A university team enters student cargo contests. It needs a radio-controlled flying wing that lifts steel ballast from a tarmac runway, flies a short circuit and lands to be reloaded. The students travel by car, rig on the apron and repair the aircraft in a teaching workshop with hand tools, glue and a few plain machines. People load it while it is live, so blade tips must be enclosed, and one pull by hand from outside must cut the drive while the controls stay alive. It flies in dry weather up to 40 °C and stands in full sun.

It must work with the team's eight-channel 2.4 GHz radio. The maker is a small prototype shop with machining, sheet, wood, foam and printing equipment. Subcontractors mould, cast and heat-treat for it, and it has the usual stockists.

| Need | Target or limit |
|---|---|
| Cargo | 4 kg, changed without tools |
| Flight load, with cargo | 2.5 g |
| Level flight, loaded | possible at 15 m/s |
| Controls | full travel at 25 m/s |
| Take-off run, loaded | 100 m |
| Drive | electric, 22.2 V, 1,330 W |
| Full power on one charge | 2 minutes |
| Controls without the drive's supply | 15 minutes |
| Landing, level and loaded | 1.5 m/s sink, no damage |
| Span | at most 3.5 m |
| Each section as carried | within 900 × 800 × 350 mm |
| Empty mass | at most 5.5 kg |
| Volume | 2 aircraft a year |
| Materials and bought parts | aim for €1,500 an aircraft |

The designer's answer:

**What 4 kg asks of the wing**

I allow 4.6 kg for the airframe and 4.1 kg for steel, so 8.7 kg flies. At 2.5 g the wing lifts 8.7 × 9.81 × 2.5 = 213 N.

A straight tailless wing of about 470 mm chord would have its elevons less than 300 mm behind the balance point. Sweeping the leading edge 21° puts the tip hinges 400 to 430 mm behind it, so I sweep the wing. Behind a slanting crease the underside turns up 6° toward the tips, and the elevons stand 10° up at neutral. Together these trim the cambered section.

The span is 3.0 m, with chords of 556 and 385 mm, which gives 1.41 m². At a lift coefficient of 0.65 the loaded aircraft flies at about 12.5 m/s. A 2.5 m span would still meet 15 m/s, but the smaller area raises the take-off speed and lengthens the run by a fifth. At 3.5 m the panels would nearly fill the 900 mm limit.

One joint a side would leave panels 1,245 mm long, which is too much for the car. I use two, at 255 and 860 mm from the centreline, so there are five sections.

**A spar that comes apart**

Film carries no useful twist, so a closed box spar does, 98 × 47 mm at the root joint and 68 × 30 mm at the tip. About 86 N of lift acts outboard of the root joint, 0.63 m along the spar: 54 N m. The spruce flanges there see 54,000 / (98 × 2.5 × 44.5), about 5 MPa.

The root joiner is a 7075 tube, 22 mm across with a 1 mm wall. Its section modulus is 331 mm³, so it sees 163 MPa, a third of its yield. The outer joint carries about 13.5 N m, and a 14 mm tube sees 109 MPa. Carbon tubes and moulded carbon skins would be lighter. At two aircraft a year, the €1,500 aim rules out moulds and laminate, so I use cedar, plywood, spruce and stock aluminium tube.

Each joiner is glued into two bulkheads of the outboard panel and slides into a polycarbonate socket in the inboard one. A dowel clocks each joint, and one M4 bolt under the wing holds it. At the centreline the two spars meet at an angle, and a third of the bending moment becomes shear. A 6 mm plywood rib inside the box takes all four webs there.

Two millimetre cedar ribs are threaded on the spar 94 or 99 mm apart. Almost everything flat is laser-cut with tabs and slots, so the pieces locate each other and need no tooling. The foam cores of keel and legs are PVC, which must not go under a laser, so they are routed. Every edge of the film is ironed to wood.

**Cargo at the balance point**

The bays lie between walls at 295 and 405 mm behind the apex. The balance point lies near 350 mm, empty or loaded, ahead of a neutral point calculated at 373 mm. One deep bay in the middle would cut the keel and the path of the fan's loads, so there is a shallow bay on each side.

A steel plate of 184 × 86 × 1.5 mm weighs 0.186 kg. Eleven a side make 4.1 kg. Each stack hangs on two thumb screws from spruce beams, behind a hatch held by hooks and magnets. The flight batteries lie ahead of the spar under two sliding hatches. These are sintered nylon, since a dark PLA shell could soften in the sun.

**Thrust without open blades**

A propeller gives more static thrust per watt, but its tips are open. I buy an 80 mm ducted fan as one balanced unit, 22.2 V and 60 A, and screw it between two pylon ribs behind the wing. I estimate 23 N of static thrust. If 15 N remains on average after drag, the run is 8.7 × 12.5² / (2 × 15) = 45 m.

Two 11.1 V packs of 3.3 Ah in series last 3.3 × 0.8 / 60 h, or 2.6 minutes, with a fifth kept back. The 80 A blade fuse hangs in a tray that is open below, and is also the stop: pulled, it cuts the fan. The speed controller's fins stand in the same open air.

**Six surfaces and a nose wheel**

Eight channels allow six elevons, steering and throttle, with a servo to each surface. The receiver must match the protocol of the team's radio, still to be asked. At 25 m/s and full travel, with a hinge-moment coefficient of 0.3, the tip elevon needs about 0.84 N m and the others about 0.44. A 0.7 N m servo with a 26 mm arm on a 47 mm horn gives 1.27 N m at the tip. The 0.42 N m servos give 0.61 and 0.65. These are peak torques; half of that is continuous, so full travel at 25 m/s is for seconds only. Each elevon servo comes out on its cover after four screws and the rod's release.

The nose wheel carries about 14 N loaded and sits on its steering axis, so one plain servo at 1:1 is ample: 14 N at the tyre's 8 mm width is 0.11 N m of its 0.42.

The radio has its own 7.4 V, 850 mAh pack. At a mean 2 A it lasts 25 minutes. Seven stalled servos draw 8.2 A from a 10 A regulator. The servo leads run behind the spar, with a keyed plug at each joint, and no cable crosses a moving axis.

**Landing at 1.5 m/s**

The loaded aircraft brings 9.8 J, of which each main wheel takes 42%, or 4.1 J. The tyre has only 5 mm to its rim, so a rigid leg would see 820 N on average. A bent wire leg would spring, but a plate also serves as the centre section's end rib and adds side area behind the balance point.

I keep the plate and hang the wheel behind it in a rocker, in the plate's own plane. Two rubber O-rings pull the rocker onto its lower stop with about 100 N at the wheel, against 36 N at rest. The wheel can rise 25.7 mm, where the rings give about 290 N. That stores about 5 J.

The nose leg is 6 mm 42CrMo4 wire, bent soft and then hardened. It slides up in its block against a polyurethane buffer. An estimated 440 N at its 20 mm offset gives 8.8 N m, or 415 MPa, under half the yield of steel tempered to 34 HRC, about 900 MPa.

**Building and upkeep**

The centre spar is glued round its middle rib, then keel, ribs, bays and legs follow, and the film goes on before wheels and fan. Panels are built and covered separately. The spring rings are renewed each season with the cheeks unbolted.

**Against the brief**

- Cargo: met, 4.1 kg, changed by hand.
- 2.5 g: to be tested on the whole wing; the joiners hold by calculation. Buckling of the thin flanges, 2 mm plywood in the centre and 1.5 mm cedar outboard, must be worked out first.
- Level flight at 15 m/s: calculated at 12.5 m/s, to be tested.
- Controls at 25 m/s: to be tested; peak torque suffices.
- Take-off run: to be tested; the thrust is an estimate.
- Drive: met, 22.2 V and 1,330 W, with enclosed blade tips and a pull-out fuse.
- Full power: 2.6 minutes calculated, to be tested.
- Controls alone: 25 minutes calculated, to be tested.
- Landing: to be tested with a 115 mm free drop, two thirds of the weight carried as lift from touchdown.
- Span: met, 3.0 m.
- Carrying size: met. A panel with its joiner is about 765 × 700 mm and under 200 mm high; the centre section is about 735 × 530 × 245 mm.
- Empty mass: to be weighed. My goal is 4.37 kg with one plate in each bay, 4.0 kg empty, but these woods add up to about 4.6 kg before wire and paint, 0.9 kg under the limit.
- Volume: met, with no moulds or dies.
- Cost: not costed; that must precede release. Stock tube, laser-cut wood and bought units serve it.
- Heat: not shown for 40 °C in full sun. The temperatures of the packs and of the PVC foam under black paint must be worked out, and keel and legs painted white if it softens.

Some weak spots stay open, and the team has still to say which rough landings it expects. A hard landing on one wheel reaches the rocker's upper stop, and needs stiffer rings. The legs are weak sideways, at an estimated 110 N at one tyre, and need thicker faces. Yaw stability rests mainly on sweep and leg plates, and must be worked out to see if fins are needed. Fully lowered tip elevons touch the ground at about 10° nose up with the gear compressed, so the pilot must not flare high until longer legs clear them.

design.py (build123d, millimetres) builds the pieces and their assembly, and ends with product, the parts list, where each made piece names the folder of its shop programs. Its other words: bodies: what moves as one, the first standing still; joins: how the copies of a body hold; joints: a tree, each at 0 in the pose drawn; stops: copies that meet at the end of a range; loops: pins that close a linkage; rolls: how it runs on the floor; springs: their two ends; cables: drawn only; order: each copy with the way it comes from, and how far; show: about six seconds of the product at work; along: threaded on before the wire is fixed; carries: the load of its use; yearly: how many are made in a year; spec: the ratings, loads, sizes and flows of such a product; drives: what moves each axis; tools: tool points with their payload; balances: it walks, flies, swims or balances. Part 1 of 4:

FILE: design.py
"""Swept flying wing for a student cargo contest: five film-covered sections, six elevons, a ducted fan, three wheels.

The right half as seen from ahead (x > 0) is drawn. A flat piece serves the left half turned over; a curved one has a mirrored twin."""
from functools import cache
from math import acos, atan2, cos, degrees, hypot, radians, sin, tan

from build123d import *


# ---- Wing
HALF_SPAN, ROOT_X, JOINT_X = 1500, 255, 860  # tip, end of the centre section, joint of the two panels
ROOT_CHORD, TIP_CHORD = 556, 385
SWEEP, INCIDENCE, APEX_Z = 21, 7, 200
# Corners of the section from the trailing edge round the nose and back: aft of and above the leading edge at the root, aft of it at the tip, radius.
# It is a chain of tangent arcs on a flat underside; each arc keeps its radius along the span, and short straights between them take up the taper
SECTION = [(ROOT_CHORD, -69, TIP_CHORD, 0), (17, -19, 11, 18), (-8, -1, -6, 11), (19, 23, 17, 60), (45, 34, 51, 95), (76, 40, 87, 160), (115, 41.5, 116, 160),
           (160, 37.5, 138, 210), (215, 29, 155, 220), (275, 16.5, 170, 200), (344, -2, 184, 270), (ROOT_CHORD, -68, TIP_CHORD, 0)]
WASHOUT, CREASE, CREASE_R = 6, [(330, 672), (HALF_SPAN, 621)], 12  # behind this line of the plan the flat underside turns up
GLUE, PLAY, TAB = 0.05, 0.12, 12  # glue line; play a side where a tab goes into its slot or a rib over the spar; a tab's width
FILM_T, NOSE_T = 0.05, 0.8  # covering film, leading-edge sheet
NOSE_LAP_TOP, NOSE_LAP_BOTTOM = 5, 12  # the film laps the leading-edge sheet
RIB_T, THIN_T, RIM, STRUT = 3, 2, 6, 5
INNER_RIBS = [388 + 94 * k for k in range(6)]  # along the spar, square to it
OUTER_RIBS = [1052 + 99 * k for k in range(6)]
PYLON_X, BAY_RIBS = 55, (118, 180)  # streamwise ribs of the centre section
TAIL_T, TAIL_STRIP = 2.3, 22  # the fixed trailing edge's thickness, and the width of its strip
CAP_W, LEDGE_T = 12, 5  # every edge of the film is ironed to wood: the width of cap strips and sills, and the thickness of ledges
RIB_TAB = 7, 13  # a rib's tab in the rear spar, below the hinge line
FENCE = [(150, -2, 0), (215, 8, 150), (350, 13, 120), (430, -2, 0)]  # each root rib stands proud of the skin: y, height, radius

# ---- Box spar and joiners
SPAR_SWEEP, SPAR_Y, SPAR_Z = 20, 117, 205.5
SPAR_WIDTH, SPAR_DEPTH = (98, 68), (47, 30)  # at the root joint and at the tip
SPANS = {"centre": (0, ROOT_X), "inner": (ROOT_X + GLUE, JOINT_X), "outer": (JOINT_X + GLUE, HALF_SPAN)}
FLANGE_T = {"centre": 2, "inner": 2.5, "outer": 1.5}
WEB_T = {"centre": 2, "inner": 2, "outer": 1.5}
ROOT_JOINER, TIP_JOINER, JOINER_WALL, JOINER_LEAD = 22, 14, 1, 0.6
SOCKET_WALL, SOCKET_PLAY, SOCKET_LEAD, OVERHANG, SOCKET_MOUTH = 0.8, 0.4, 0.5, 3, 12
ROOT_SOCKET_AT, ROOT_JOINER_AT = (110, 243), (300, 440)  # bulkheads along the spar
TIP_SOCKET_AT, TIP_JOINER_AT = (790, 893), (938, 1040)
STOUT_T, DOUBLER_T, DOUBLER_AT = 6, 1, (290, 470)  # the kink rib and the root joiner's bulkheads; plywood on the webs beside the joiner
WEB_TABS = {"centre": (70, 190), "inner": (340, 620, 825), "outer": (990, 1200, 1495)}  # along the spar
RIB_STOP = 10, 0.9  # length and height of the lugs on the flanges that each rib is pushed up to
DOWEL_D, DOWEL_L, DOWEL_LEAD, DOWEL_AHEAD, DOWEL_PLAY = 6, 17, 0.8, 16, 0.5  # clocks each joint, ahead of the spar; the joiner bears before it does
BOLT_HOLE, LUG_DROP, LUG_W, LUG_Y = 4.2, 13, 48, {ROOT_X: 440, JOINT_X: 600}  # the M4 bolt under each joint
LEAD_BEHIND, LEAD_Z = 17, 205  # the servo leads' way behind the spar
SOCKET_SIZE, PLUG_SIZE, PLUG_GRIP = (14, 10, 12), (11, 7, 16), 0.02  # nine-way plug at each joint

# ---- Elevons
ELEVON_CHORD = {ROOT_X: 85, JOINT_X: 85, HALF_SPAN: 175}
STUB_X, SPLIT_X, END_GAP = 325, 1185, 2  # where the flap starts and where the two outer surfaces meet
SKIN_T, LEAN, THROW, REFLEX = 0.6, 20, 25, 10  # at neutral the surfaces stand up by the reflex that trims the wing
EDGE_W, EDGE_BACK = 9, 6  # the wedge that closes the trailing edge between the skins, and how far inside it ends
KNUCKLE, HINGE_PIN, POINT_D, POINT_L, POINT_W, POINT_DIP = 3, 1, 3, 20, 4.2, 36  # barbed nylon hinge point; the moving half dips into its elevon
HINGE_BLOCK = 8
# panel, ends, angle between the skins, ribs, each hinge's x, the servo's x and how far ahead it lies, the horn's lever
SURFACES = {
    "flap": dict(panel="inner", ends=(STUB_X + RIB_T + END_GAP, JOINT_X - END_GAP), wedge=13, ribs=5, hinges=(385, 608, 815), servo=(580, 150), lever=38),
    "mid": dict(panel="outer", ends=(JOINT_X + END_GAP, SPLIT_X - END_GAP), wedge=11, ribs=3, hinges=(888, 988, 1155), servo=(990, 125), lever=40),
    "tip": dict(panel="outer", ends=(SPLIT_X + END_GAP, HALF_SPAN), wedge=10, ribs=3, hinges=(1225, 1371, 1472), servo=(1372, 60), lever=47)}
POSE = {("flap", 1): 27, ("mid", 1): 22, ("tip", 1): 11, ("flap", -1): 14, ("mid", -1): 12, ("tip", -1): 10}  # degrees up from the wing's own surface

# ---- Servos and linkages
SERVO_L, SERVO_W, SERVO_UP, SERVO_DOWN, SERVO_AXIS = 32, 15, 7, 22, 8  # mini servo: case, above and below its ears, axis from the end
SERVO_EARS, SERVO_PITCH, EAR_T, SPLINE = 44, 38, 2, 5
ARM_L, ARM_T, ARM_Z = 26, 2, 12.5  # arm's length, thickness and middle above the ears
ARM_SLOT = 46, 10, 3  # length, width and corner radius of the arm's way through its cover
SERVO_DOOR, DOOR_AT, DOOR_LAP, FRAME_T, DOOR_T = (57, 42), (-6.5, -16), (8, 5), 3, 1.5  # the opening that a servo comes out by, its middle from the arm's, its frame and cover
MOUNT, MOUNT_TABS = (50, 24), 30  # the plate on each cover that the servo is screwed to, and the pitch of its tabs
SERVO_RISE, SERVO_SPEED = 12, 400
SERVO_TORQUE = {"flap": 0.42, "mid": 0.42, "tip": 0.7, "steer": 0.42}
ROD_D, ROD_BEND, ROD_LEG, ROD_HOLE, KEEPER_T = 2.5, 4, 9, 2.7, 0.8
ROD_OFF = ROD_BEND + 0.2 + ARM_T / 2  # from the arm's middle to the rod's
LINK_BALL, LINK_L, LINK_THREAD, LINK_IN = 5, 20, 11, 8  # ball link: the ball, its length from there, its M2.5 thread, and how far the rod is screwed in
PILOT, SCREW_HOLE, M2_HOLE = 1.6, 2.4, 2.2  # for 2.2 mm tapping screws, and for M2 screws

# ---- Centre section
CORE_T, FACE_T, HARD_POINT = 6, 1, 16  # sandwich of keel and legs
PLATE_T = CORE_T + 2 * FACE_T
LEG_X = ROOT_X - PLATE_T / 2
RELIEF = 1.8  # drilled in the routed cores' inside corners
# Plywood in each leg's core, from the rocker's pivot past the joint's bolt, and up behind the bay's rear wall, corner block and roof
SPINE = [(315, 0), (470, 0), (470, 138), (450, 138), (450, 158, 10), (414, 189, 10), (382, 189, 5), (382, 132, 10), (364, 109, 10), (315, 96)]
SPINE_WINDOWS = [[(334, 75), (358, 57), (373, 66), (366, 89)], [(396, 112), (414, 112), (431, 130), (431, 145), (396, 145)], [(412, 151), (446, 151), (412, 182)]]
# The plate in the keel's core that carries the nose leg and forks over the spar. Its weight also brings the balance point forward
NOSE_PLATE = [(95, 160), (95, 234), (62, 232, 10), (-42, 190, 25), (-60, 150, 40), (-51, 76, 16), (0, 76, 16), (31, 168, 3), (55, 168), (55, 160)]
BAY_Y, BAY_DEPTH, NOTCH_Y = (295, 405), 27, 451  # payload bay's walls, and the wall ahead of the fan
ROOF_T, HATCH_T, BLOCK, BLOCK_T, HOOKS, THUMB_HOLE = 1.5, 1, 15, 12, (95, 205), 15
CORNER_X = ROOT_X - PLATE_T - BLOCK / 2 - 0.25  # blocks in the corners tie each leg to the bay's walls
BLOCKS = CORNER_X, 80, CORNER_X  # x along the front wall, and twice along the rear wall
MAGNET_D, MAGNET_T = 6, 3
STUDS, PAYLOAD_PLATE = [(100, 343), (204, 343)], (184, 86, 1.5)
BEAM_T, BEAM_W = 8, (30, 12)  # the beams that the payload hangs from: depth, width at the nut and at the ends
TEE_HOLE, PRONG_HOLE, PRONG_AT = 5.5, 3, 5.85  # a tee nut is bedded in epoxy, and its prongs have holes so that they can't split the beam
SHELF_Y, SHELF_Z, TRAY_Y, TRAY_Z = (242, 290), 201, 196, 167
PACK, PACK_X, PACK_PLAY, PACK_FLOOR_Z = (106, 38, 30), 117.5, 1.5, 186
STRAP_W, STRAP_T, STRAP_LAP, STRAP_AFT, PLUG_AFT = 12, 2, 50, -4, 11  # strap and plug lie side by side along the pack's top
COVER_T, COVER_LAP, COVER_LUGS, COVER_LUG = 1.2, 7, (86, 152), 12  # the two nose hatches
STOP_H, TONGUE, TONGUE_Z, CATCH_Z = 22, (6, 3), 193.5, 202  # the rail ahead of each pack, and the hatch's tongues and magnets in it

# ---- Landing gear
WHEEL_D, TYRE, DISC_W, AXLE = 60, 8, 11, 6
BEARING_D, BEARING_W, BEARING_PRESS, BEARING_GAP, SHOULDER, SPACER_L = 15, 5, 0.08, 7, 1.5, 2  # 696
HUB_D, HUB_BORE, RIM_D, EDGE_BREAK = 21, 13, 50, 0.4
HUB_W = SHOULDER + 2 * BEARING_W + BEARING_GAP
TYRE_Z = (SHOULDER + HUB_W) / 2  # midway between the bearings
WHEEL_HOLES = 8, 32, 8  # count, pitch circle, diameter
MAIN_Y, NOSE_X, NOSE_Y, STEER = 420, 12, -25, 25
LEG_BEND, LEG_KINK, LEG_OFFSET, LEG_KINK_Z, LEG_THREAD = 9, 60, 20, 72, 10
BLOCK_Z, BLOCK_D, BLOCK_BOLTS, BLOCK_FLANGE, TILLER_PIN_Z, TILLER_PIN = (100, 136), 14, 14, 4, 143, 2
AXLE_BORE, COLLAR_D, COLLAR_L, SET_SCREW, SPACER_D = AXLE + 0.1, 14, 7, 3, 8.5
BUFFER_D, BUFFER_L, BUFFER_WASHER = 12, 14, 1  # the nose leg's spring
# Each main wheel trails behind its leg in a rocker: the length of both its arms, the axle's angle below the pivot, the upper arm's angle from aft, and the swing
ROCKER_L, DROOP, UPPER_ARM, SWING = 50, 22, 100, 30
CHEEK_T, CHEEK_RIM, CHEEK_WINDOW, CHEEK_GAP = 2, 6, (30, 2, 2), 2 * (BEARING_W + SPACER_L) + BEARING_GAP  # the window's radii at pivot, axle and top
PIVOT_D, PIVOT_PLAY, AXLE_PLAY, END_PLAY, SLOT_PLAY, M3_HOLE = 7, 0.1, 0.02, 0.2, 0.5, 3.2
SLEEVE_D, BUSH_L = PIVOT_D - PIVOT_PLAY, CHEEK_GAP - 2 * END_PLAY
BUSH_D, BUSH_END, BUSH_FLANGE, FOOT_R = 15, 11, (20, 1.5), 15  # the pivot's bush, and the leg's foot round it
RING_SPAN, RING_RISE, RING_CORD, PEG_D, PEG_L = 25, 10, 5.5, 10, 24  # a spring ring as it sits: from sleeve to peg, its slope and its cord
RING_X = (PLATE_T + CHEEK_GAP) / 4  # midway between leg and cheek

# ---- Fan
FAN_Y, FAN_Z = 565, 173  # middle of the intake; the axis lies along the chord
FAN_BORE, FAN_LIP, FAN_WALL, FAN_L, FAN_BLADES, FAN_HUB = 80, 97, 2, 72, 12, 32
FAN_SCREWS, FAN_THREAD, FAN_PAD_X = (28, 56), 8, PYLON_X - 1.5 * RIB_T
TIE_Z, TIE, TIE_HEAD = 65.7, (4.8, 1.3), (9, 7, 6)  # the cable tie round the shroud, with its head on top
OUTLET, GUIDES, GUIDE, MOTOR_LEAD = 148, (512, 550, 590), (8.2, 16), 3.5  # where on the shroud the motor's leads come out; their guides on the left pylon

# ---- Electrics
BOARD, BOARD_CORNER, BOARD_HOLES, BOARD_AT, BOARD_SPACER = (54, 44, 1.6), 2, (47, 37), (-86.5, 266), 5
HEADER_PITCH, HEADER_Y, RADIO_PLUG_Y, POWER_PLUG = 5.08, 10, -2, (-2, -15)  # on the board
PANEL_AT, STEER_SERVO_AT, CONTROLLER_Y = (28, 207), (16, 270), 256
SWITCH_BODY, HOLDER_BODY, FUSE, BLADE, BLADE_PITCH = (17, 9, 13), (31, 11, 13), (29.2, 8.9, 21.6), (8, 0.8, 12.7), 16.3  # MAXI blade fuse, ISO 8820-3 type E
PACK_PLUG, PACK_NOSE, PIN_PITCH = (16, 8, 12), (14, 7, 8), 7.2  # XT60; its bevelled side is minus
PACK_WAY, LINK_AT = (69, 216, 22), (42, 199)  # the flight batteries' leads: y, z and size of their hole in the pylon rib; y and z of the link in the keel
CONTROLLER, RECEIVER, REGULATOR, RADIO_PACK, DISPLAY = (31, 60, 15), (44, 24, 12), (44, 22, 10), (55, 30, 14), (32, 14, 8)
RECEIVER_AT, REGULATOR_AT, RADIO_PACK_AT, DISPLAY_AT = (-149, 277), (87, 268), (149, 275), 220
SERVO_LEAD, LEAD_PITCH, BUNDLE_Z = 3, 3.6, 182.5
POWER_HOLE_X, POWER_Z, SIGNAL_Y, RADIO_WAY_Y = 28, 204, 213, 273

X, Y, Z = Vector(1, 0, 0), Vector(0, 1, 0), Vector(0, 0, 1)
LOW = (Align.CENTER, Align.CENTER, Align.MIN)
HIGH = (Align.CENTER, Align.CENTER, Align.MAX)


# ==== Datum planes. A plane that bounds something faces away from it.
def station(x):
    return Plane((x, 0, 0), Y, X)


def frame_at(y):
    return Plane((0, y, 0), X, -Y)


def level(z):
    return Plane.XY.offset(z)


def between(x0, x1):
    return -station(x0), station(x1)


def upright(a, b):
    """Upright plane through two points of the plan, a inboard of b; it faces aft."""
    return Plane((a[0], a[1], 0), z_dir=(a[1] - b[1], b[0] - a[0], 0))


def meet(*planes):
    (a, b, c), d = [p.z_dir for p in planes], [p.z_dir.dot(p.origin) for p in planes]
    return (b.cross(c) * d[0] + c.cross(a) * d[1] + a.cross(b) * d[2]) / a.dot(b.cross(c))


def above(plane, x, y):
    return meet(plane, station(x), frame_at(y))


def laid(plane, near, along):
    """The same plane with its origin next to near and its x toward along."""
    n = plane.z_dir
    return Plane(near - n * n.dot(near - plane.origin), along - n * n.dot(along), n)


def local(on, point):
    return tuple(on.to_local_coords(point))[:2]


def tilted(plane, point, line, angle):
    """The plane turned about a line in it; about a line that runs outboard, its aft side rises."""
    return Plane(point, line, plane.z_dir.rotate(Axis((0, 0, 0), line), angle))


def tip_height(k, nose=2):
    if k == nose:
        return SECTION[k][1]
    near = k + (1 if k < nose else -1)
    (y0, z0, tip0, _), (y1, z1, tip1, _) = SECTION[near], SECTION[k]
    return tip_height(near) + (tip1 - tip0) * (z1 - z0) / (y1 - y0)


CORNERS, RADII = [Vector(0, y, APEX_Z + z) for y, z, _, _ in SECTION], [row[3] for row in SECTION]
RULES = [(Vector(HALF_SPAN, HALF_SPAN * tan(radians(SWEEP)) + row[2], APEX_Z + tip_height(k)) - CORNERS[k]).normalized() for k, row in enumerate(SECTION)]
FACETS = [Plane(a, rule, rule.cross(b - a)) for a, b, rule in zip(CORNERS, CORNERS[1:], RULES)]
BOTTOM, TOP = FACETS[0], FACETS[-1]
BELLY = tilted(BOTTOM, above(BOTTOM, *CREASE[0]), above(BOTTOM, *CREASE[1]) - above(BOTTOM, *CREASE[0]), WASHOUT)
UNDERSIDE = {"flap": BOTTOM, "mid": BOTTOM, "tip": BELLY}  # where each servo lies
CREST = range(4, len(FACETS))  # the corners behind the leading-edge sheet
TRAILING = upright(tuple(CORNERS[-1]), tuple(CORNERS[-1] + RULES[-1]))
TAIL = upright(*[tuple(meet(TOP, BOTTOM.offset(-TAIL_T), station(x))) for x in (0, STUB_X)])


def turn_of(corner):
    return acos(FACETS[corner - 1].z_dir.dot(FACETS[corner].z_dir))


def seam(corner, facet, lap):
    """Plane square to a facet, lap beyond the end of that corner's radius; it faces away from the corner."""
    way = FACETS[facet].y_dir * (1 if facet == corner else -1)
    way = (way - RULES[corner] * way.dot(RULES[corner])).normalized()
    return Plane(CORNERS[corner] + way * (RADII[corner] * tan(turn_of(corner) / 2) + lap), z_dir=way)


NOSE_TOP, NOSE_BOTTOM = seam(3, 3, NOSE_LAP_TOP), seam(1, 0, NOSE_LAP_BOTTOM)
FILM_TOP, FILM_BOTTOM = seam(3, 3, 0.3), seam(1, 0, 0.3)
COVER_CHIN = seam(2, 1, 2)  # the nose hatches' lower edge
NOSE_MIDDLE = Plane(meet(FACETS[1].offset(-RADII[2]), FACETS[2].offset(-RADII[2]), station(0)), z_dir=RULES[2].cross(Y))

ALONG = Vector(cos(radians(SPAR_SWEEP)), sin(radians(SPAR_SWEEP)), 0)
AFT = Z.cross(ALONG)


def on_spar(a, aft=0, up=0):
    return Vector(0, SPAR_Y, SPAR_Z) + ALONG * a + AFT * aft + Z * up


def square(a):
    """Upright plane square to the spar."""
    return Plane(on_spar(a, up=-SPAR_Z), AFT, ALONG)


@cache
def spar(section):
    """Outer faces of the box: front, rear, top, bottom. It is parallel in the centre and tapers in the panels."""
    a0, a1, faces = ROOT_X / ALONG.X, HALF_SPAN / ALONG.X, []
    for way, (root, tip) in ((-AFT, SPAR_WIDTH), (AFT, SPAR_WIDTH), (Z, SPAR_DEPTH), (-Z, SPAR_DEPTH)):
        taper = 0 if section == "centre" else (root - tip) / 2 / (a1 - a0)
        faces.append(Plane(on_spar(a0) + way * root / 2, ALONG - way * taper, way + ALONG * taper))
    return faces


@cache
def hinge(panel):
    """Frame on a panel's hinge line: x outboard along it, y aft, z up."""
    ends = (ROOT_X, JOINT_X) if panel == "inner" else (JOINT_X, HALF_SPAN)
    line = upright(*[(x, meet(TRAILING, station(x), TOP).Y - ELEVON_CHORD[x]) for x in ends])
    a, b = [meet(line, TOP.offset(-KNUCKLE / 2), station(x)) for x in ends]
    return Plane(a, b - a, (b - a).cross(line.z_dir))


def on_hinge(panel, x):
    h = hinge(panel)
    return h.origin + h.x_dir * ((x - h.origin.X) / h.x_dir.X)


def rear_face(panel, ahead=0):
    """The rear spar's aft face, or a plane ahead of it."""
    h = hinge(panel)
    return Plane(h.origin - h.y_dir * (KNUCKLE / 2 + ahead), h.x_dir, h.y_dir)


# ==== Outlines of flat pieces
def inset(bound, on, t):
    """A square-cut edge on a sheet t thick clears a slanted bound at the nearer of its two faces."""
    return bound.offset(-abs(bound.z_dir.dot(on.z_dir)) * t / 2)


def region(on, t, *bounds):
    """Corners of what lies within the bounds, for a sheet t thick on that plane; with -t, of a hole that clears them."""
    points = [(-3000, -3000), (3000, -3000), (3000, 3000), (-3000, 3000)]
    for bound in (inset(b, on, t) for b in bounds):
        n = bound.z_dir
        out = [n.dot(on.x_dir) * u + n.dot(on.y_dir) * v + n.dot(on.origin - bound.origin) for u, v in points]
        kept = []
        for p, q, a, b in zip(points, points[1:] + points[:1], out, out[1:] + out[:1]):
            kept += [p] * (a <= 0)
            if a * b < 0:
                kept.append((p[0] + (q[0] - p[0]) * a / (a - b), p[1] + (q[1] - p[1]) * a / (a - b)))
        points = kept
    return points


def corner_of(on, t, a, b):
    return local(on, meet(on, inset(a, on, t), inset(b, on, t)))


def height(on, t, u, *bounds):
    """Height of the lowest of the bounds at u on an upright sheet."""
    plumb = Plane(on.origin + on.x_dir * u, z_dir=on.x_dir)
    return min(local(on, meet(on, plumb, inset(b, on, t)))[1] for b in bounds)


def shape(corners, radius=0):
    """Face within straight lines; a corner is (u, v) or (u, v, its own radius)."""
    points, ends, edges = [Vector(c[0], c[1]) for c in corners], [], []
    for k, (p, c) in enumerate(zip(points, corners)):
        r = c[2] if len(c) > 2 else radius
        a, b = (points[k - 1] - p).normalized(), (points[(k + 1) % len(points)] - p).normalized()
        half = acos(max(-1, a.dot(b))) / 2
        ends.append((p + a * r / tan(half), p + (a + b).normalized() * (r / sin(half) - r), p + b * r / tan(half)) if r else (p,))
    for here, there in zip(ends, ends[1:] + ends[:1]):
        edges += [Edge.make_three_point_arc(*here)] if len(here) == 3 else []
        edges.append(Edge.make_line(here[-1], there[0]))
    face = Face(Wire(edges))
    return face if face.normal_at().Z > 0 else -face


def polar(radius, angle):
    return Vector(radius, 0).rotate(Axis.Z, angle)


def window(u0, u1, v0, v1, radius=0):
    return shape([(u0, v0), (u1, v0), (u1, v1), (u0, v1)], radius)


def centred(u, v, w, h, radius=0):
    return window(u - w / 2, u + w / 2, v - h / 2, v + h / 2, radius)


def disc(u, v, d):
    return Face(Wire.make_circle(d / 2, Plane((u, v, 0))))


def both_ways(corners):
    """A right half's outline, continued over the centreline."""
    k = next(k for k, (p, q) in enumerate(zip(corners, corners[1:] + corners[:1])) if abs(p[0]) + abs(q[0]) < 1e-6)
    half = corners[k + 1:] + corners[:k + 1]
    return half + [(-u, v) for u, v in half[-2:0:-1]]


def plate(t, outline, holes=(), lugs=(), within=None):
    """A flat piece, t thick about z = 0: its outline trimmed to within, plus lugs, less holes."""
    with BuildPart() as piece:
        with BuildSketch(Plane.XY.offset(-t / 2)):
            add(outline)
            if within:
                add(shape(within), mode=Mode.INTERSECT)
            for lug in lugs:
                add(lug)
            if holes:
                add(list(holes), mode=Mode.SUBTRACT)
        extrude(amount=t)
    return piece.part


def rounding(on, t, corner, out=0):
    """One corner of the wing's section where a rib cuts it, with the radius that it has there."""
    a, b, rule = FACETS[corner - 1].offset(out), FACETS[corner].offset(out), RULES[corner]
    legs = [w - rule * (w.dot(on.z_dir) / rule.dot(on.z_dir)) for w in (a.z_dir.cross(rule), b.z_dir.cross(rule))]
    reach = (RADII[corner] + out) * tan(turn_of(corner) / 2) * max(w.length for w in legs)
    return *corner_of(on, t, a, b), reach / tan(radians(legs[0].get_angle(legs[1])) / 2)


def aerofoil(on, t):
    """A rib's whole outline, stepped in at the nose for the leading-edge sheet."""
    sunk, low, high = -NOSE_T - GLUE, NOSE_BOTTOM.offset(0.3), NOSE_TOP.offset(0.3)
    return shape([corner_of(on, t, BOTTOM, TAIL), corner_of(on, t, BOTTOM, -low), corner_of(on, t, BOTTOM.offset(sunk), -low),
                  *[rounding(on, t, k, sunk) for k in (1, 2, 3)],
                  corner_of(on, t, FACETS[3].offset(sunk), -high), corner_of(on, t, FACETS[3], -high),
                  *[rounding(on, t, k) for k in CREST], corner_of(on, t, TOP, TAIL)])


def below_rim(on, t):
    """All of an upright sheet that lies more than a rim's depth under the top of the wing."""
    ends = [corner_of(on, t, face.offset(-RIM), -level(0)) for face in (FACETS[3], TOP)]
    return shape([ends[0], *[rounding(on, t, k, -RIM) for k in CREST], ends[1]])


def across(plane, width, extra=0):
    """Bounds of a slab about a plane; extra widens it on the back."""
    return plane.offset(width / 2), -plane.offset(-width / 2 - extra)


def patch(on, t, *bounds):
    return shape(region(on, t, *bounds))


def under(on, t, u):
    return max(height(on, t, u, face) for face in (BOTTOM, BELLY))


def over(on, t, u):
    return height(on, t, u, *FACETS[2:])


def spar_window(on, t, section, play=GLUE):
    return region(on, -t, *[face.offset(play) for face in spar(section)])


def spar_edges(on, t, section):
    us = [u for u, _ in spar_window(on, t, section)]
    return min(us), max(us)


def truss(on, t, u0, u1):
    """Triangular lightening holes between u0 and u1, as far aft as the rib is deep enough."""
    rim = RIM - STRUT / 2
    while over(on, t, u1) - under(on, t, u1) < 2 * RIM + 9:
        u1 -= 4
    if u1 - u0 < 30:
        return []
    bays = max(1, round((u1 - u0) / 48))
    us = [u0 + (u1 - u0) * k / bays for k in range(bays + 1)]
    high, low = [(u, over(on, t, u) - rim - 1) for u in us], [(u, under(on, t, u) + rim) for u in us]
    nodes = [low[0], *[(high, low)[k % 2][k] for k in range(bays + 1)], (low, high)[bays % 2][bays]]
    holes = []
    for three in zip(nodes, nodes[1:], nodes[2:]):
        a, b, c = [Vector(*p) for p in three]
        sides = (b - c).length, (c - a).length, (a - b).length
        middle, inner = (a * sides[0] + b * sides[1] + c * sides[2]) / sum(sides), (b - a).cross(c - a).length / sum(sides)
        if inner > STRUT / 2 + 3:
            holes.append(shape([tuple(middle + (p - middle) * (1 - STRUT / 2 / inner))[:2] for p in (a, b, c)], 2))
    return holes


def nose_hole(on, t, section, d):
    u = spar_edges(on, t, section)[0] - RIM - d / 2
    return disc(u, (over(on, t, u) + under(on, t, u)) / 2 - 1, d)


def tail_notch(on, t):
    """Room for the fixed trailing-edge strip; the rib's tail lies on it."""
    strip = region(on, -t, BOTTOM.offset(3), -BOTTOM.offset(-THIN_T - GLUE), -TAIL.offset(-TAIL_STRIP - GLUE), TAIL.offset(5))
    return [shape(strip), shape(region(on, -t, -TAIL.offset(-10), TAIL.offset(6), BOTTOM.offset(4), TOP.offset(4)))]


# ==== Spar. Webs are tabbed into the flanges, and bulkheads into the webs.
BULKHEADS = {"centre": dict.fromkeys(ROOT_SOCKET_AT, STOUT_T), "inner": {**dict.fromkeys(ROOT_JOINER_AT, STOUT_T), **dict.fromkeys(TIP_SOCKET_AT, RIB_T)},
             "outer": dict.fromkeys(TIP_JOINER_AT, RIB_T)}
RIB_STATIONS = {"inner": INNER_RIBS, "outer": OUTER_RIBS}
MID_SPAR = level(SPAR_Z)
KINK_TABS = [MID_SPAR.offset(way * SPAR_DEPTH[0] / 5) for way in (-1, 1)]


def spar_ends(section):
    x0, x1 = SPANS[section]
    return between(x0, x1 - THIN_T * (section == "outer"))


def flange_plane(section, k):
    """k: 2 the top flange, 3 the bottom one. Both lie the same way up."""
    face = spar(section)[k].offset(-FLANGE_T[section] / 2)
    if section == "centre":
        return level(face.origin.Z)
    return Plane(face.origin, face.x_dir, face.z_dir * (1 if k == 2 else -1))


def flange(section):
    on, t, sides = flange_plane(section, 2), FLANGE_T[section], spar(section)[:2]
    corners = region(on, t, *sides, *spar_ends(section))
    notches = [region(on, -t, *across(square(a), TAB + 2 * PLAY), face.offset(3), -face.offset(-WEB_T[section] - PLAY)) for a in WEB_TABS[section] for face in sides]
    if section == "centre":
        return plate(t, shape(both_ways(corners)), [shape([(way * u, v) for u, v in notch]) for notch in notches for way in (1, -1)])
    stops = [patch(on, t, square(a - THIN_T / 2 - GLUE), -square(a - RIB_STOP[0]), *[face.offset(RIB_STOP[1]) for face in sides]) for a in RIB_STATIONS[section]]
    return plate(t, shape(corners), map(shape, notches), stops)


def web_plane(section, k, inside=0):
    """k: 0 the front web, 1 the rear one."""
    face = spar(section)[k].offset(-WEB_T[section] / 2 - inside)
    return Plane(face.origin, face.x_dir, face.x_dir.cross(Z))


def between_flanges(section, play=0):
    return [face.offset(-FLANGE_T[section] - play) for face in spar(section)[2:]]


def bulkhead_slots(on, t, section, stations):
    return [patch(on, -t, *across(square(a), BULKHEADS[section][a] + 2 * PLAY), *across(MID_SPAR, TAB + 2 * PLAY)) for a in stations]


def web(section, k):
    on, t, ends = web_plane(section, k), WEB_T[section], spar_ends(section)
    tabs = [patch(on, t, *across(square(a), TAB), *[face.offset(-GLUE) for face in spar(section)[2:]]) for a in WEB_TABS[section]]
    holes = bulkhead_slots(on, t, section, BULKHEADS[section])
    if section == "centre":  # two tabs for the kink rib, and holes for the flight batteries' leads and the display's
        ends = -station(STOUT_T / 2), ends[1]
        tabs += [patch(on, t, *between(PLAY, STOUT_T), *across(middle, TAB)) for middle in KINK_TABS]
        holes += [disc(*local(on, meet(on, station(POWER_HOLE_X), level(POWER_Z))), 20), disc(*local(on, on_spar(DISPLAY_AT, up=15)), 5)]
    return plate(t, patch(on, t, *between_flanges(section), *ends), holes, tabs)


def doubler_plane(k):
    return web_plane("inner", k, (WEB_T["inner"] + DOUBLER_T) / 2)


def make_web_doubler():
    on = doubler_plane(0)
    outline = patch(on, DOUBLER_T, *between_flanges("inner"), -square(DOUBLER_AT[0]), square(DOUBLER_AT[1]))
    return plate(DOUBLER_T, outline, bulkhead_slots(on, DOUBLER_T, "inner", ROOT_JOINER_AT))


def socket_d(joiner):
    return joiner + SOCKET_PLAY + 2 * SOCKET_WALL


def bulkhead(section, a, d):
    on, t, sides = square(a), BULKHEADS[section][a], spar(section)[:2]
    wall = WEB_T[section] + DOUBLER_T * (a in ROOT_JOINER_AT)
    outline = patch(on, t, *[face.offset(-GLUE - wall) for face in sides], *between_flanges(section, GLUE))
    tabs = patch(on, t, *[face.offset(-GLUE) for face in sides], *across(MID_SPAR, TAB))
    lightening = [disc(u, SPAR_Z, 20) for u in (-28, 28) if t == STOUT_T]
    return plate(t, outline, [disc(0, SPAR_Z, d + 2 * GLUE), *lightening], [tabs])


def make_kink_rib():
    """Fills the box on the centreline and takes all four webs: the sweep turns a third of the bending moment into shear here"""
    on, t, sides = station(STOUT_T / 4), STOUT_T / 2, spar("centre")[:2]
    notches = [patch(on, -t, face.offset(5), -face.offset(-WEB_T["centre"] - PLAY), *across(middle, TAB + 2 * PLAY)) for face in sides for middle in KINK_TABS]
    outline = patch(on, t, sides[0].offset(-GLUE), sides[1].offset(1), *between_flanges("centre", GLUE))
    return plate(STOUT_T, outline, [*notches, *[disc(SPAR_Y + u, SPAR_Z, 20) for u in (-28, 0, 28)]])


def tube_length(a0, a1):
    return a1 - a0 + 2 * OVERHANG


def tube_place(a0):
    return Plane(on_spar(a0 - OVERHANG), AFT, ALONG)


def tube(d, wall, length, lead_in=0):
    with BuildPart() as piece:
        Cylinder(d / 2, length, align=LOW)
        if lead_in:
            chamfer(piece.edges().sort_by(Axis.Z)[0], lead_in)
        Cylinder(d / 2 - wall, length, align=LOW, mode=Mode.SUBTRACT)
    return piece.part


def socket(joiner, bulkheads):
    """It reaches nearly to the joint's face, and its mouth is chamfered."""
    d = socket_d(joiner)
    with BuildPart() as piece:
        add(tube(d, SOCKET_WALL, tube_length(*bulkheads) + SOCKET_MOUTH))
        chamfer(piece.edges().group_by(Axis.Z)[-1].sort_by(SortBy.RADIUS)[0], SOCKET_LEAD)
    return piece.part


def make_centre_flange(): return flange("centre")
def make_inner_flange(): return flange("inner")
def make_outer_flange(): return flange("outer")
def make_centre_front_web(): return web("centre", 0)
def make_centre_rear_web(): return web("centre", 1)
def make_inner_front_web(): return web("inner", 0)
def make_inner_rear_web(): return web("inner", 1)
def make_outer_front_web(): return web("outer", 0)
def make_outer_rear_web(): return web("outer", 1)
def make_centre_bulkhead(): return bulkhead("centre", ROOT_SOCKET_AT[0], socket_d(ROOT_JOINER))
def make_bulkhead_1(): return bulkhead("inner", ROOT_JOINER_AT[0], ROOT_JOINER)
def make_bulkhead_2(): return bulkhead("inner", ROOT_JOINER_AT[1], ROOT_JOINER)
def make_bulkhead_3(): return bulkhead("inner", TIP_SOCKET_AT[0], socket_d(TIP_JOINER))
def make_bulkhead_4(): return bulkhead("inner", TIP_SOCKET_AT[1], socket_d(TIP_JOINER))
def make_bulkhead_5(): return bulkhead("outer", TIP_JOINER_AT[0], TIP_JOINER)
def make_bulkhead_6(): return bulkhead("outer", TIP_JOINER_AT[1], TIP_JOINER)
def make_root_socket(): return socket(ROOT_JOINER, ROOT_SOCKET_AT)
def make_tip_socket(): return socket(TIP_JOINER, TIP_SOCKET_AT)
def make_root_joiner(): return tube(ROOT_JOINER, JOINER_WALL, tube_length(ROOT_SOCKET_AT[0], ROOT_JOINER_AT[1]), JOINER_LEAD)
def make_tip_joiner(): return tube(TIP_JOINER, JOINER_WALL, tube_length(TIP_SOCKET_AT[0], TIP_JOINER_AT[1]), JOINER_LEAD)


# ==== Ribs of the panels
ROOT_RIB, STUB_RIB, TIP_RIB = station(ROOT_X + GLUE + RIB_T / 2), station(STUB_X), station(HALF_SPAN - THIN_T / 2)
INNER_END_RIB, OUTER_END_RIB = station(JOINT_X - RIB_T / 2), station(JOINT_X + GLUE + RIB_T / 2)
ROOT_LEDGE, TIP_LEDGE = ROOT_RIB.offset((RIB_T + LEDGE_T) / 2), TIP_RIB.offset(-(THIN_T + LEDGE_T) / 2)
JOINTS = {ROOT_X: "inner", JOINT_X: "outer"}


def bolt_at(x):
    return above(BOTTOM, x, LUG_Y[x]) - Z * LUG_DROP


def dowel_at(x):
    return meet(spar(JOINTS[x])[0].offset(DOWEL_AHEAD), station(x), level(APEX_Z + 2))


def plug_at(x):
    return meet(spar(JOINTS[x])[1].offset(LEAD_BEHIND), station(x), level(LEAD_Z))


def lug(x):
    _, y, z = bolt_at(x)
    return shape([(y - LUG_W / 2, z + LUG_DROP + 5), (y - 7, z - 8, 8), (y + 7, z - 8, 8), (y + LUG_W / 2, z + LUG_DROP + 2)])


def joint_holes(x, outboard):
    """Bolt, dowel and plug at a joint; the outboard section slides on along the spar, so slots lie fore and aft."""
    bolt, dowel, plug = [tuple(p(x))[1:] for p in (bolt_at, dowel_at, plug_at)]
    if outboard:
        return [disc(*bolt, BOLT_HOLE), disc(*dowel, DOWEL_D + 2 * GLUE), centred(*plug, 19, 12, 2)]
    return [disc(*bolt, BOLT_HOLE), centred(dowel[0] + 1.5, dowel[1], DOWEL_D + 4, DOWEL_D + DOWEL_PLAY, DOWEL_D / 2),
            centred(*plug, SOCKET_SIZE[0] + 2 * GLUE, SOCKET_SIZE[1] + 2 * GLUE)]


def cap_notches(on, t, panel):
    return [patch(on, -t, -face.offset(-SKIN_T - GLUE), face.offset(10), -rear_face(panel, CAP_W + PLAY), rear_face(panel, -5)) for face in (TOP, BOTTOM, BELLY)]


def tab_band(panel, play=0):
    return hinge(panel).offset(play - RIB_TAB[0]), -hinge(panel).offset(-play - RIB_TAB[1])


def tabbed_ribs(panel):
    """The first rib of all runs out on the root rib, and has no tab."""
    return [a for a in RIB_STATIONS[panel] if a != INNER_RIBS[0]]


def panel_rib(panel, a):
    on, t = square(a), THIN_T
    within = region(on, t, BELLY, rear_face(panel, THIN_T), -station(SPANS[panel][0] + RIB_T))
    rear = spar_edges(on, t, panel)[1]
    way = window(rear + STRUT, rear + 27, under(on, t, rear) + RIM, over(on, t, rear + 27) - RIM - 1, 3)  # for the servo leads
    holes = [shape(spar_window(on, t, panel, PLAY)), way, nose_hole(on, t, panel, 20), *cap_notches(on, t, panel),
             *truss(on, t, rear + 27 + STRUT / 2, max(u for u, _ in within) - RIM)]
    tab = [patch(on, t, *tab_band(panel), rear_face(panel, 0.1), -rear_face(panel, 2 * THIN_T))] if a in tabbed_ribs(panel) else []
    return plate(t, aerofoil(on, t), holes, tab, within)


def end_rib(on, panel, x):
    """Streamwise rib at a joint."""
    t, outboard, last = RIB_T, on.origin.X > x, corner_of(on, RIB_T, rear_face(panel), BOTTOM)[0]
    holes = [shape(spar_window(on, t, panel, PLAY)), *joint_holes(x, outboard), *truss(on, t, plug_at(x).Y + 14, LUG_Y[x] - 14), *truss(on, t, LUG_Y[x] + 14, last - RIM)]
    if x == ROOT_X:
        fence = shape([(y, over(on, t, y) + up, radius) for y, up, radius in FENCE])
        return plate(t, aerofoil(on, t), holes + tail_notch(on, t), [lug(x), fence])
    return plate(t, aerofoil(on, t), holes, [lug(x)], region(on, t, BELLY, rear_face(panel)))


def make_root_ledge():
    """Carries the film beside the fence"""
    on, t = ROOT_LEDGE, LEDGE_T
    return plate(t, aerofoil(on, t), [below_rim(on, t)], within=region(on, t, frame_at(FENCE[0][0] - 5), -frame_at(FENCE[-1][0] + 5)))


def make_tip_ledge():
    """A rim inside the tip rib that widens the film's land"""
    on, t = TIP_LEDGE, LEDGE_T
    room = patch(on, t, BELLY.offset(-RIM), level(2 * APEX_Z), spar("outer")[0].offset(25), rear_face("outer", THIN_T + RIM))
    return plate(t, aerofoil(on, t), [below_rim(on, t) & room, *cap_notches(on, t, "outer")], within=region(on, t, BELLY, rear_face("outer", THIN_T)))


def make_rib_1(): return panel_rib("inner", INNER_RIBS[0])
def make_rib_2(): return panel_rib("inner", INNER_RIBS[1])
def make_rib_3(): return panel_rib("inner", INNER_RIBS[2])
def make_rib_4(): return panel_rib("inner", INNER_RIBS[3])
def make_rib_5(): return panel_rib("inner", INNER_RIBS[4])
def make_rib_6(): return panel_rib("inner", INNER_RIBS[5])
def make_rib_7(): return panel_rib("outer", OUTER_RIBS[0])
def make_rib_8(): return panel_rib("outer", OUTER_RIBS[1])
def make_rib_9(): return panel_rib("outer", OUTER_RIBS[2])
def make_rib_10(): return panel_rib("outer", OUTER_RIBS[3])
def make_rib_11(): return panel_rib("outer", OUTER_RIBS[4])
def make_rib_12(): return panel_rib("outer", OUTER_RIBS[5])
def make_root_rib(): return end_rib(ROOT_RIB, "inner", ROOT_X)
def make_inner_end_rib(): return end_rib(INNER_END_RIB, "inner", JOINT_X)
def make_outer_end_rib(): return end_rib(OUTER_END_RIB, "outer", JOINT_X)
def make_tip_rib(): return plate(THIN_T, aerofoil(TIP_RIB, THIN_T), within=region(TIP_RIB, THIN_T, BELLY, rear_face("outer")))
def make_stub_rib(): return plate(RIB_T, shape(region(STUB_RIB, RIB_T, TOP, BOTTOM, -rear_face("inner"), TAIL)), tail_notch(STUB_RIB, RIB_T))


def make_dowel():
    with BuildPart() as dowel:
        Cylinder(DOWEL_D / 2, DOWEL_L, align=LOW)
        chamfer(dowel.edges().sort_by(Axis.Z)[-1], DOWEL_LEAD)
    return dowel.part


def rear_spar_plane(panel):
    return rear_face(panel, THIN_T / 2)


def between_end_ribs(panel):
    x0, x1 = SPANS[panel]
    return between(x0 + RIB_T, x1 - (THIN_T if panel == "outer" else RIB_T))


def hinge_xs(panel):
    return [x for s in SURFACES.values() if s["panel"] == panel for x in s["hinges"]]


def at_hinge(panel, x):
    """Square to the hinge line, with its origin on it: x aft, y up."""
    return Plane(on_hinge(panel, x), hinge(panel).y_dir, hinge(panel).x_dir)


def rear_spar(panel):
    """It has a slot for each rib's tab, and a notch for each hinge."""
    on, t, h = rear_spar_plane(panel), THIN_T, hinge(panel)
    slots = [patch(on, -t, *across(square(a), THIN_T + 2 * PLAY, 0.5), *tab_band(panel, PLAY)) for a in tabbed_ribs(panel)]
    notches = [patch(on, -t, *across(at_hinge(panel, x), POINT_W + 0.4), h.offset(5), -h.offset(-POINT_D / 2 - 0.2)) for x in hinge_xs(panel)]
    return plate(t, patch(on, t, *[face.offset(-SKIN_T) for face in (TOP, BOTTOM, BELLY)], *between_end_ribs(panel)), slots + notches)


def cap_plane(panel, face):
    return laid(face.offset(-SKIN_T / 2), on_hinge(panel, JOINT_X), hinge(panel).x_dir)

def cap_strip(panel, face, *bounds):
    """Lies flush over the rear spar and in the ribs' notches; the film's rear edge is ironed to it."""
    return plate(SKIN_T, patch(cap_plane(panel, face), SKIN_T, rear_face(panel), -rear_face(panel, CAP_W), *between_end_ribs(panel), *bounds))


def make_inner_rear_spar(): return rear_spar("inner")
def make_outer_rear_spar(): return rear_spar("outer")
def make_inner_upper_cap(): return cap_strip("inner", TOP)
def make_inner_lower_cap(): return cap_strip("inner", BOTTOM, upright(*CREASE).offset(-0.1))
def make_washout_cap(): return cap_strip("inner", BELLY, -upright(*CREASE).offset(0.1))
def make_outer_upper_cap(): return cap_strip("outer", TOP)
def make_outer_lower_cap(): return cap_strip("outer", BELLY)


TAIL_PLANE = laid(BOTTOM.offset(-THIN_T / 2), meet(TAIL, BOTTOM, station(ROOT_X)), TAIL.z_dir.cross(Z))


def tail_strip(x0, x1):
    return plate(THIN_T, shape(region(TAIL_PLANE, THIN_T, TAIL, -TAIL.offset(-TAIL_STRIP), *between(x0, x1))))


def make_stub_strip(): return tail_strip(ROOT_X + GLUE, STUB_X + RIB_T / 2)
def make_centre_strip(): return tail_strip(PYLON_X + RIB_T / 2, ROOT_X - PLATE_T)


# ==== Skin: leading edges, film and nose hatches are cut from it
@cache
def skin(out):
    """The right half of the wing as one solid, grown by out."""
    with BuildPart() as wing:
        with Locations((HALF_SPAN / 2, ROOT_CHORD, APEX_Z)):
            Box(HALF_SPAN + 10, 3 * ROOT_CHORD, 2 * APEX_Z)
        for facet in FACETS:
            split(bisect_by=facet.offset(out), keep=Keep.BOTTOM)
        for k in range(1, len(FACETS)):  # each corner is rounded all along the span
            a, b = [face.offset(-RADII[k]) for face in FACETS[k - 1:k + 1]]
            with BuildSketch(Plane(meet(a, b, station(HALF_SPAN / 2)), -a.z_dir - b.z_dir, RULES[k])):
                Polygon((0, 0), *[(-2 * RADII[k], way * 2 * RADII[k] * tan(turn_of(k) / 2)) for way in (1, -1)], align=None)
                Circle(RADII[k] + out, mode=Mode.SUBTRACT)
            extrude(amount=HALF_SPAN, both=True, mode=Mode.SUBTRACT)
    return wing.part


def prism(corners):
    """All the room above an outline in the plan."""
    return Solid.extrude(shape(corners), Z * 2 * APEX_Z)


def plan(*bounds):
    return region(Plane.XY, 0, *bounds)


COVER_X = PYLON_X + RIB_T / 2, BAY_RIBS[1] - RIB_T / 2
COVER_END = spar("centre")[0].offset(-COVER_LAP)  # faces forward


def cover_room(play):
    """Plan of a nose hatch, grown by play."""
    return plan(*between(COVER_X[0] - play, COVER_X[1] + play), -COVER_END.offset(-play), frame_at(-10))


def cover_space(play):
    """All that lies over a nose hatch's plan and above its chin."""
    return split(prism(cover_room(play)), COVER_CHIN.offset(play), Keep.BOTTOM, mode=Mode.PRIVATE) + split(prism(cover_room(play)), NOSE_MIDDLE, Keep.TOP, mode=Mode.PRIVATE)


def leading_edge(section):
    x0, x1 = SPANS[section]
    with BuildPart() as halves:
        for way, edge in ((1, NOSE_TOP), (-1, NOSE_BOTTOM)):
            add(split(split(skin(0), edge, Keep.BOTTOM, mode=Mode.PRIVATE), NOSE_MIDDLE, Keep.TOP if way > 0 else Keep.BOTTOM, mode=Mode.PRIVATE))
        add(skin(-NOSE_T), mode=Mode.SUBTRACT)
        for end in between(max(x0, PLATE_T / 2) + 0.25, x1 - 0.25):
            split(bisect_by=end, keep=Keep.BOTTOM)
        if section == "centre":
            add(cover_space(0), mode=Mode.SUBTRACT)
    return halves.part


def in_plan(x, edge):
    return tuple(meet(edge, station(x), Plane.XY))[:2]


def film_plan(section):
    """Corners of the film's aft edge in the plan, from inboard out."""
    x0, x1 = SPANS[section]
    if section == "centre":
        x, y = PYLON_X + RIB_T / 2 + 0.1, NOTCH_Y + THIN_T / 2
        return [(0.1, y), (x, y), in_plan(x, TAIL), in_plan(x1 - 0.1, TAIL)]
    if section == "inner":
        x = STUB_X + RIB_T / 2
        return [in_plan(x0 + 0.1, TAIL), in_plan(x, TAIL), in_plan(x, rear_face(section, 0.1)), in_plan(x1 - 0.1, rear_face(section, 0.1))]
    return [in_plan(x, rear_face(section, 0.1)) for x in (x0 + 0.1, x1 - 0.1)]


def upper_film(section):
    aft = film_plan(section)
    with BuildPart() as film:
        add(skin(GLUE + FILM_T))
        add(prism([(aft[0][0], -10), *aft, (aft[-1][0], -10)]), mode=Mode.INTERSECT)
        add(skin(GLUE), mode=Mode.SUBTRACT)
        split(bisect_by=FILM_TOP, keep=Keep.TOP)
        if section == "centre":
            add(prism(cover_room(0)), mode=Mode.SUBTRACT)
        if section == "inner":  # a notch for the fence
            add(prism(plan(*between(0, ROOT_X + RIB_T + 0.15), frame_at(FENCE[0][0]), -frame_at(FENCE[-1][0]))), mode=Mode.SUBTRACT)
    return film.solids().sort_by(Axis.Z)[-1]


@cache
def underside(out):
    """All that lies above the panels' underside, grown by out."""
    on, front, rear = Plane(BELLY.origin, z_dir=BELLY.x_dir), frame_at(0), frame_at(2 * ROOT_CHORD)
    walls = [front, BOTTOM.offset(out), BELLY.offset(out), rear, level(2 * APEX_Z), front]
    with BuildPart() as room:
        with BuildSketch(on):
            add(shape([(*corner_of(on, 0, a, b), (CREASE_R + out) * (k == 1)) for k, (a, b) in enumerate(zip(walls, walls[1:]))]))
        extrude(amount=HALF_SPAN, both=True)
    return room.part


def lower_film(panel):
    """It has a notch at each joint's lug, and an opening under each servo."""
    aft = film_plan(panel)
    with BuildPart() as film:
        add(underside(GLUE + FILM_T))
        add(prism([(aft[0][0], -10), *aft, (aft[-1][0], -10)]), mode=Mode.INTERSECT)
        add(underside(GLUE), mode=Mode.SUBTRACT)
        split(bisect_by=FILM_BOTTOM, keep=Keep.TOP)
        with Locations(*[(x, y, APEX_Z) for x, y in LUG_Y.items()]):
            Box(2 * RIB_T + 0.6, LUG_W, APEX_Z, mode=Mode.SUBTRACT)
        with BuildSketch(*[servo_frame_plane(name) for name, s in SURFACES.items() if s["panel"] == panel]):
            with Locations(DOOR_AT):
                RectangleRounded(*SERVO_DOOR, ARM_SLOT[2])
        extrude(amount=RIB_T, both=True, mode=Mode.SUBTRACT)
    return film.part


LOWER_FILM = laid(BOTTOM.offset(GLUE + FILM_T / 2), CORNERS[1], X)


def on_bottom(on, corners, radius=0):
    """An outline in the plan, carried onto a sheet that lies along the wing's underside."""
    return shape([local(on, above(on, x, y)) for x, y in corners], radius)


BAY_FRONT = spar("centre")[1].offset(4)  # the payload bay's opening begins here; it faces aft


def make_centre_lower_film():
    """Flat; open at the tray and at the payload bay, and notched where keel and leg come out of the wing."""
    aft = film_plan("centre")
    holes = [plan(*between(0, PYLON_X - RIB_T / 2), frame_at(TRAY_Y - 1), -BAY_ENDS[0]),
             plan(*between(PYLON_X + RIB_T / 2, ROOT_X), -BAY_FRONT, -frame_at(BAY_Y[1] - RIB_T / 2)),
             plan(*between(0, PLATE_T / 2 + 0.1), frame_at(-20), -frame_at(66)), plan(*between(ROOT_X - PLATE_T - 0.1, ROOT_X), frame_at(BAY_Y[0]), -frame_at(2 * ROOT_CHORD))]
    outline = on_bottom(LOWER_FILM, [(aft[0][0], -10), *aft, (aft[-1][0], -10)])
    return plate(FILM_T, outline, [on_bottom(LOWER_FILM, corners) for corners in holes], within=region(LOWER_FILM, FILM_T, -FILM_BOTTOM))


def crown(corner):
    """The plane that touches the skin in the middle of a corner's arc."""
    a, b = [face.offset(-RADII[corner]) for face in FACETS[corner - 1:corner + 1]]
    up = (a.z_dir + b.z_dir).normalized()
    return Plane(meet(a, b, station(0)) + up * RADII[corner], RULES[corner], up)


SILL_TOP = crown(5).offset(-0.2)  # of the sill behind a nose hatch
STOP_FACE = spar("centre")[0].offset(PACK[1] + 2 * PACK_PLAY + RIB_T)  # the front of the rail ahead of a flight battery


def catch_places(out=0):
    """On the rail's front face, pointing forward: where a nose hatch's magnets meet it."""
    return [Plane(meet(STOP_FACE, station(x), level(CATCH_Z)), ALONG, -AFT).offset(out) for x in COVER_LUGS]


@cache
def make_right_nose_hatch():
    """Cover over a flight battery. It slides aft, two tongues into the rail and two under the sill, and two magnets keep it there."""
    with BuildPart() as cover:
        add(skin(0))
        add(cover_space(-0.4), mode=Mode.INTERSECT)
        add(skin(-COVER_T), mode=Mode.SUBTRACT)
        for x in COVER_LUGS:
            sides, foot = across(station(x), COVER_LUG), TONGUE_Z - TONGUE[1] / 2
            under_sill = meet(SILL_TOP.offset(-THIN_T), COVER_END, station(x)).Z - 0.5
            for z0, z1, *bounds in ((foot, 2 * APEX_Z, *sides, -STOP_FACE.offset(0.1), frame_at(0)),
                                    (foot, foot + TONGUE[1], *across(station(x), TONGUE[0]), STOP_FACE.offset(2), -STOP_FACE.offset(-RIB_T)),
                                    (under_sill - THIN_T, 2 * APEX_Z, *sides, COVER_END.offset(6), -COVER_END.offset(0.4)),
                                    (under_sill - THIN_T, under_sill, *sides, COVER_END.offset(2), -COVER_END.offset(-4))):
                with BuildSketch(level(z0), mode=Mode.PRIVATE) as footprint:
                    add(shape(plan(*bounds)))
                add(extrude(footprint.sketch, z1 - z0, mode=Mode.PRIVATE) & skin(-COVER_T / 2))
        with Locations(*catch_places()):
            Cylinder(MAGNET_D / 2 + 0.1, 2 * (MAGNET_T + 0.1), mode=Mode.SUBTRACT)
    return cover.part


def make_right_centre_edge(): return leading_edge("centre")
def make_right_inner_edge(): return leading_edge("inner")
def make_right_outer_edge(): return leading_edge("outer")
def make_right_centre_film(): return upper_film("centre")
def make_right_inner_film(): return upper_film("inner")
def make_right_outer_film(): return upper_film("outer")
def make_right_inner_lower_film(): return lower_film("inner")
def make_right_outer_lower_film(): return lower_film("outer")
def make_left_nose_hatch(): return mirror(make_right_nose_hatch(), Plane.YZ)
def make_left_centre_edge(): return mirror(make_right_centre_edge(), Plane.YZ)
def make_left_inner_edge(): return mirror(make_right_inner_edge(), Plane.YZ)
def make_left_outer_edge(): return mirror(make_right_outer_edge(), Plane.YZ)
def make_left_centre_film(): return mirror(make_right_centre_film(), Plane.YZ)
def make_left_inner_film(): return mirror(make_right_inner_film(), Plane.YZ)
def make_left_outer_film(): return mirror(make_right_outer_film(), Plane.YZ)
def make_left_inner_lower_film(): return mirror(make_right_inner_lower_film(), Plane.YZ)
def make_left_outer_lower_film(): return mirror(make_right_outer_lower_film(), Plane.YZ)


# ==== Elevons: a closed box of two skins on ribs, a wedge at the trailing edge, and a spar that leans forward so that the surface can go down
def elevon_front(name):
    h = hinge(SURFACES[name]["panel"])
    aft = h.y_dir * cos(radians(LEAN)) + h.z_dir * sin(radians(LEAN))
    return Plane(h.origin + aft * KNUCKLE / 2, h.x_dir, -aft)


def elevon_under(name):
    return -tilted(TOP.offset(-1), CORNERS[-1] - TOP.z_dir, RULES[-1], SURFACES[name]["wedge"])


def skin_plane(name, face):
    h = hinge(SURFACES[name]["panel"])
    return laid(face.offset(-SKIN_T / 2), on_hinge(SURFACES[name]["panel"], SURFACES[name]["ends"][0]), h.x_dir)


def wedge_plane(name):
    """Midway between the skins, with its origin in the wedge's front face: x outboard, y aft."""
    roof, floor = TOP.offset(-SKIN_T), elevon_under(name).offset(-SKIN_T)
    middle = Plane(meet(roof, floor, station(SURFACES[name]["ends"][0])), RULES[-1], roof.z_dir - floor.z_dir)
    return middle.shift_origin(middle.origin - middle.y_dir * (EDGE_W + EDGE_BACK))


def elevon_inside(name):
    wedge = wedge_plane(name)
    return TOP.offset(-SKIN_T), elevon_under(name).offset(-SKIN_T), elevon_front(name).offset(-THIN_T), Plane(wedge.origin, z_dir=wedge.y_dir)


def elevon_spar_plane(name):
    return elevon_front(name).offset(-THIN_T / 2)


def elevon_rib_plane(name, k):
    (x0, x1), count = SURFACES[name]["ends"], SURFACES[name]["ribs"]
    return station(x0 + THIN_T / 2 + (x1 - x0 - THIN_T) * k / (count - 1))


def link_plane(name, z=ARM_Z):
    """Square to the hinge, z outboard of the servo's ears: origin on the hinge line, x aft, y up."""
    s = SURFACES[name]
    h = hinge(s["panel"])
    return Plane(on_hinge(s["panel"], s["servo"][0]) + h.x_dir * z, h.y_dir, h.x_dir)


def horn_heel(name):
    """Where the horn's foot leaves the lower skin, fore and aft."""
    on, (_, floor, front, _) = link_plane(name), elevon_inside(name)
    return corner_of(on, ARM_T, floor, front), corner_of(on, ARM_T, floor, front.offset(-26))


def top_skin(name):
    on = skin_plane(name, TOP)
    notches = [centred(*local(on, p.origin), POINT_W + 0.4, 2 * KNUCKLE) for p in hinge_places(name)]
    return plate(SKIN_T, patch(on, SKIN_T, elevon_front(name), TRAILING.offset(-1), *between(*SURFACES[name]["ends"])), notches)


def bottom_skin(name):
    on, link = skin_plane(name, elevon_under(name)), link_plane(name)
    heel = Plane(link.from_local_coords(horn_heel(name)[1]), z_dir=link.x_dir)
    slot = region(on, -SKIN_T, link.offset(ARM_T / 2 + 0.1), -link.offset(-ARM_T / 2 - 0.1), heel.offset(0.5), elevon_front(name).offset(5))
    return plate(SKIN_T, shape(region(on, SKIN_T, elevon_front(name).offset(0.5), TOP.offset(-SKIN_T), *between(*SURFACES[name]["ends"]))), [shape(slot)])


def moving_point(panel, x):
    """x along the elevon's half of a hinge, z along the pin."""
    on = at_hinge(panel, x)
    return Plane(on.origin, on.x_dir * cos(radians(POINT_DIP)) - on.y_dir * sin(radians(POINT_DIP)), on.z_dir)


def below_point(point, depth):
    return Plane(point.origin - point.y_dir * depth, z_dir=-point.y_dir)


def elevon_spar(name):
    on, s = elevon_spar_plane(name), SURFACES[name]
    points = [moving_point(s["panel"], x) for x in s["hinges"]]
    notches = [patch(on, -THIN_T, *across(p, POINT_W + 0.4), TOP.offset(3), below_point(p, POINT_D / 2 + 0.2)) for p in points]
    return plate(THIN_T, patch(on, THIN_T, *elevon_inside(name)[:2], *between(*s["ends"])), notches)


def wedge_section(name):
    """The trailing edge's corners, aft and up."""
    front, back = [round(reach * tan(radians(SURFACES[name]["wedge"] / 2)) - 0.01, 2) for reach in (EDGE_W + EDGE_BACK, EDGE_BACK)]
    return [(0, front), (0, -front), (EDGE_W, -back), (EDGE_W, back)]


def wedge_ends(name):
    """Its two mitres, in its own frame."""
    on = wedge_plane(name)
    return [Plane(on.to_local_coords(meet(end.offset(-0.1), on, elevon_inside(name)[3])), z_dir=(end.z_dir.dot(on.x_dir), end.z_dir.dot(on.y_dir), 0)) for end in between(*SURFACES[name]["ends"])]


def trailing_edge(name):
    with BuildPart() as wedge:
        with BuildSketch(Plane.YZ):
            Polygon(*wedge_section(name), align=None)
        extrude(amount=HALF_SPAN, both=True)
        for end in wedge_ends(name):
            split(bisect_by=end, keep=Keep.BOTTOM)
    return wedge.part


def elevon_rib(name, k):
    return plate(THIN_T, shape(region(elevon_rib_plane(name, k), THIN_T, *elevon_inside(name))))


def horn(name):
    """A rib of plywood whose foot reaches down through the lower skin; its knee clears the rear spar with the surface right down."""
    on, (roof, floor, front, tail), (u, v, _) = link_plane(name), elevon_inside(name), horn_pin(name, 0)
    toe, heel = horn_heel(name)
    knee = Vector(1.5, under(on, ARM_T, 0) - 3).rotate(Axis.Z, THROW - REFLEX)
    corners = [corner_of(on, ARM_T, roof, front), toe, (knee.X, knee.Y), (u - 5, v + 4, 3), (u - 5, v - 5, 3), (u + 4, v - 5, 4), heel,
               corner_of(on, ARM_T, floor, tail), corner_of(on, ARM_T, roof, tail)]
    return plate(ARM_T, shape(corners), [disc(u, v, M2_HOLE)])


def make_flap_top_skin(): return top_skin("flap")
def make_mid_top_skin(): return top_skin("mid")
def make_tip_top_skin(): return top_skin("tip")
def make_flap_bottom_skin(): return bottom_skin("flap")
def make_mid_bottom_skin(): return bottom_skin("mid")
def make_tip_bottom_skin(): return bottom_skin("tip")
def make_flap_spar(): return elevon_spar("flap")
def make_mid_spar(): return elevon_spar("mid")
def make_tip_spar(): return elevon_spar("tip")
def make_flap_trailing_edge(): return trailing_edge("flap")
def make_mid_trailing_edge(): return trailing_edge("mid")
def make_tip_trailing_edge(): return trailing_edge("tip")
def make_flap_horn(): return horn("flap")
def make_mid_horn(): return horn("mid")
def make_tip_horn(): return horn("tip")
def make_flap_riblet(): return elevon_rib("flap", SURFACES["flap"]["ribs"] - 1)
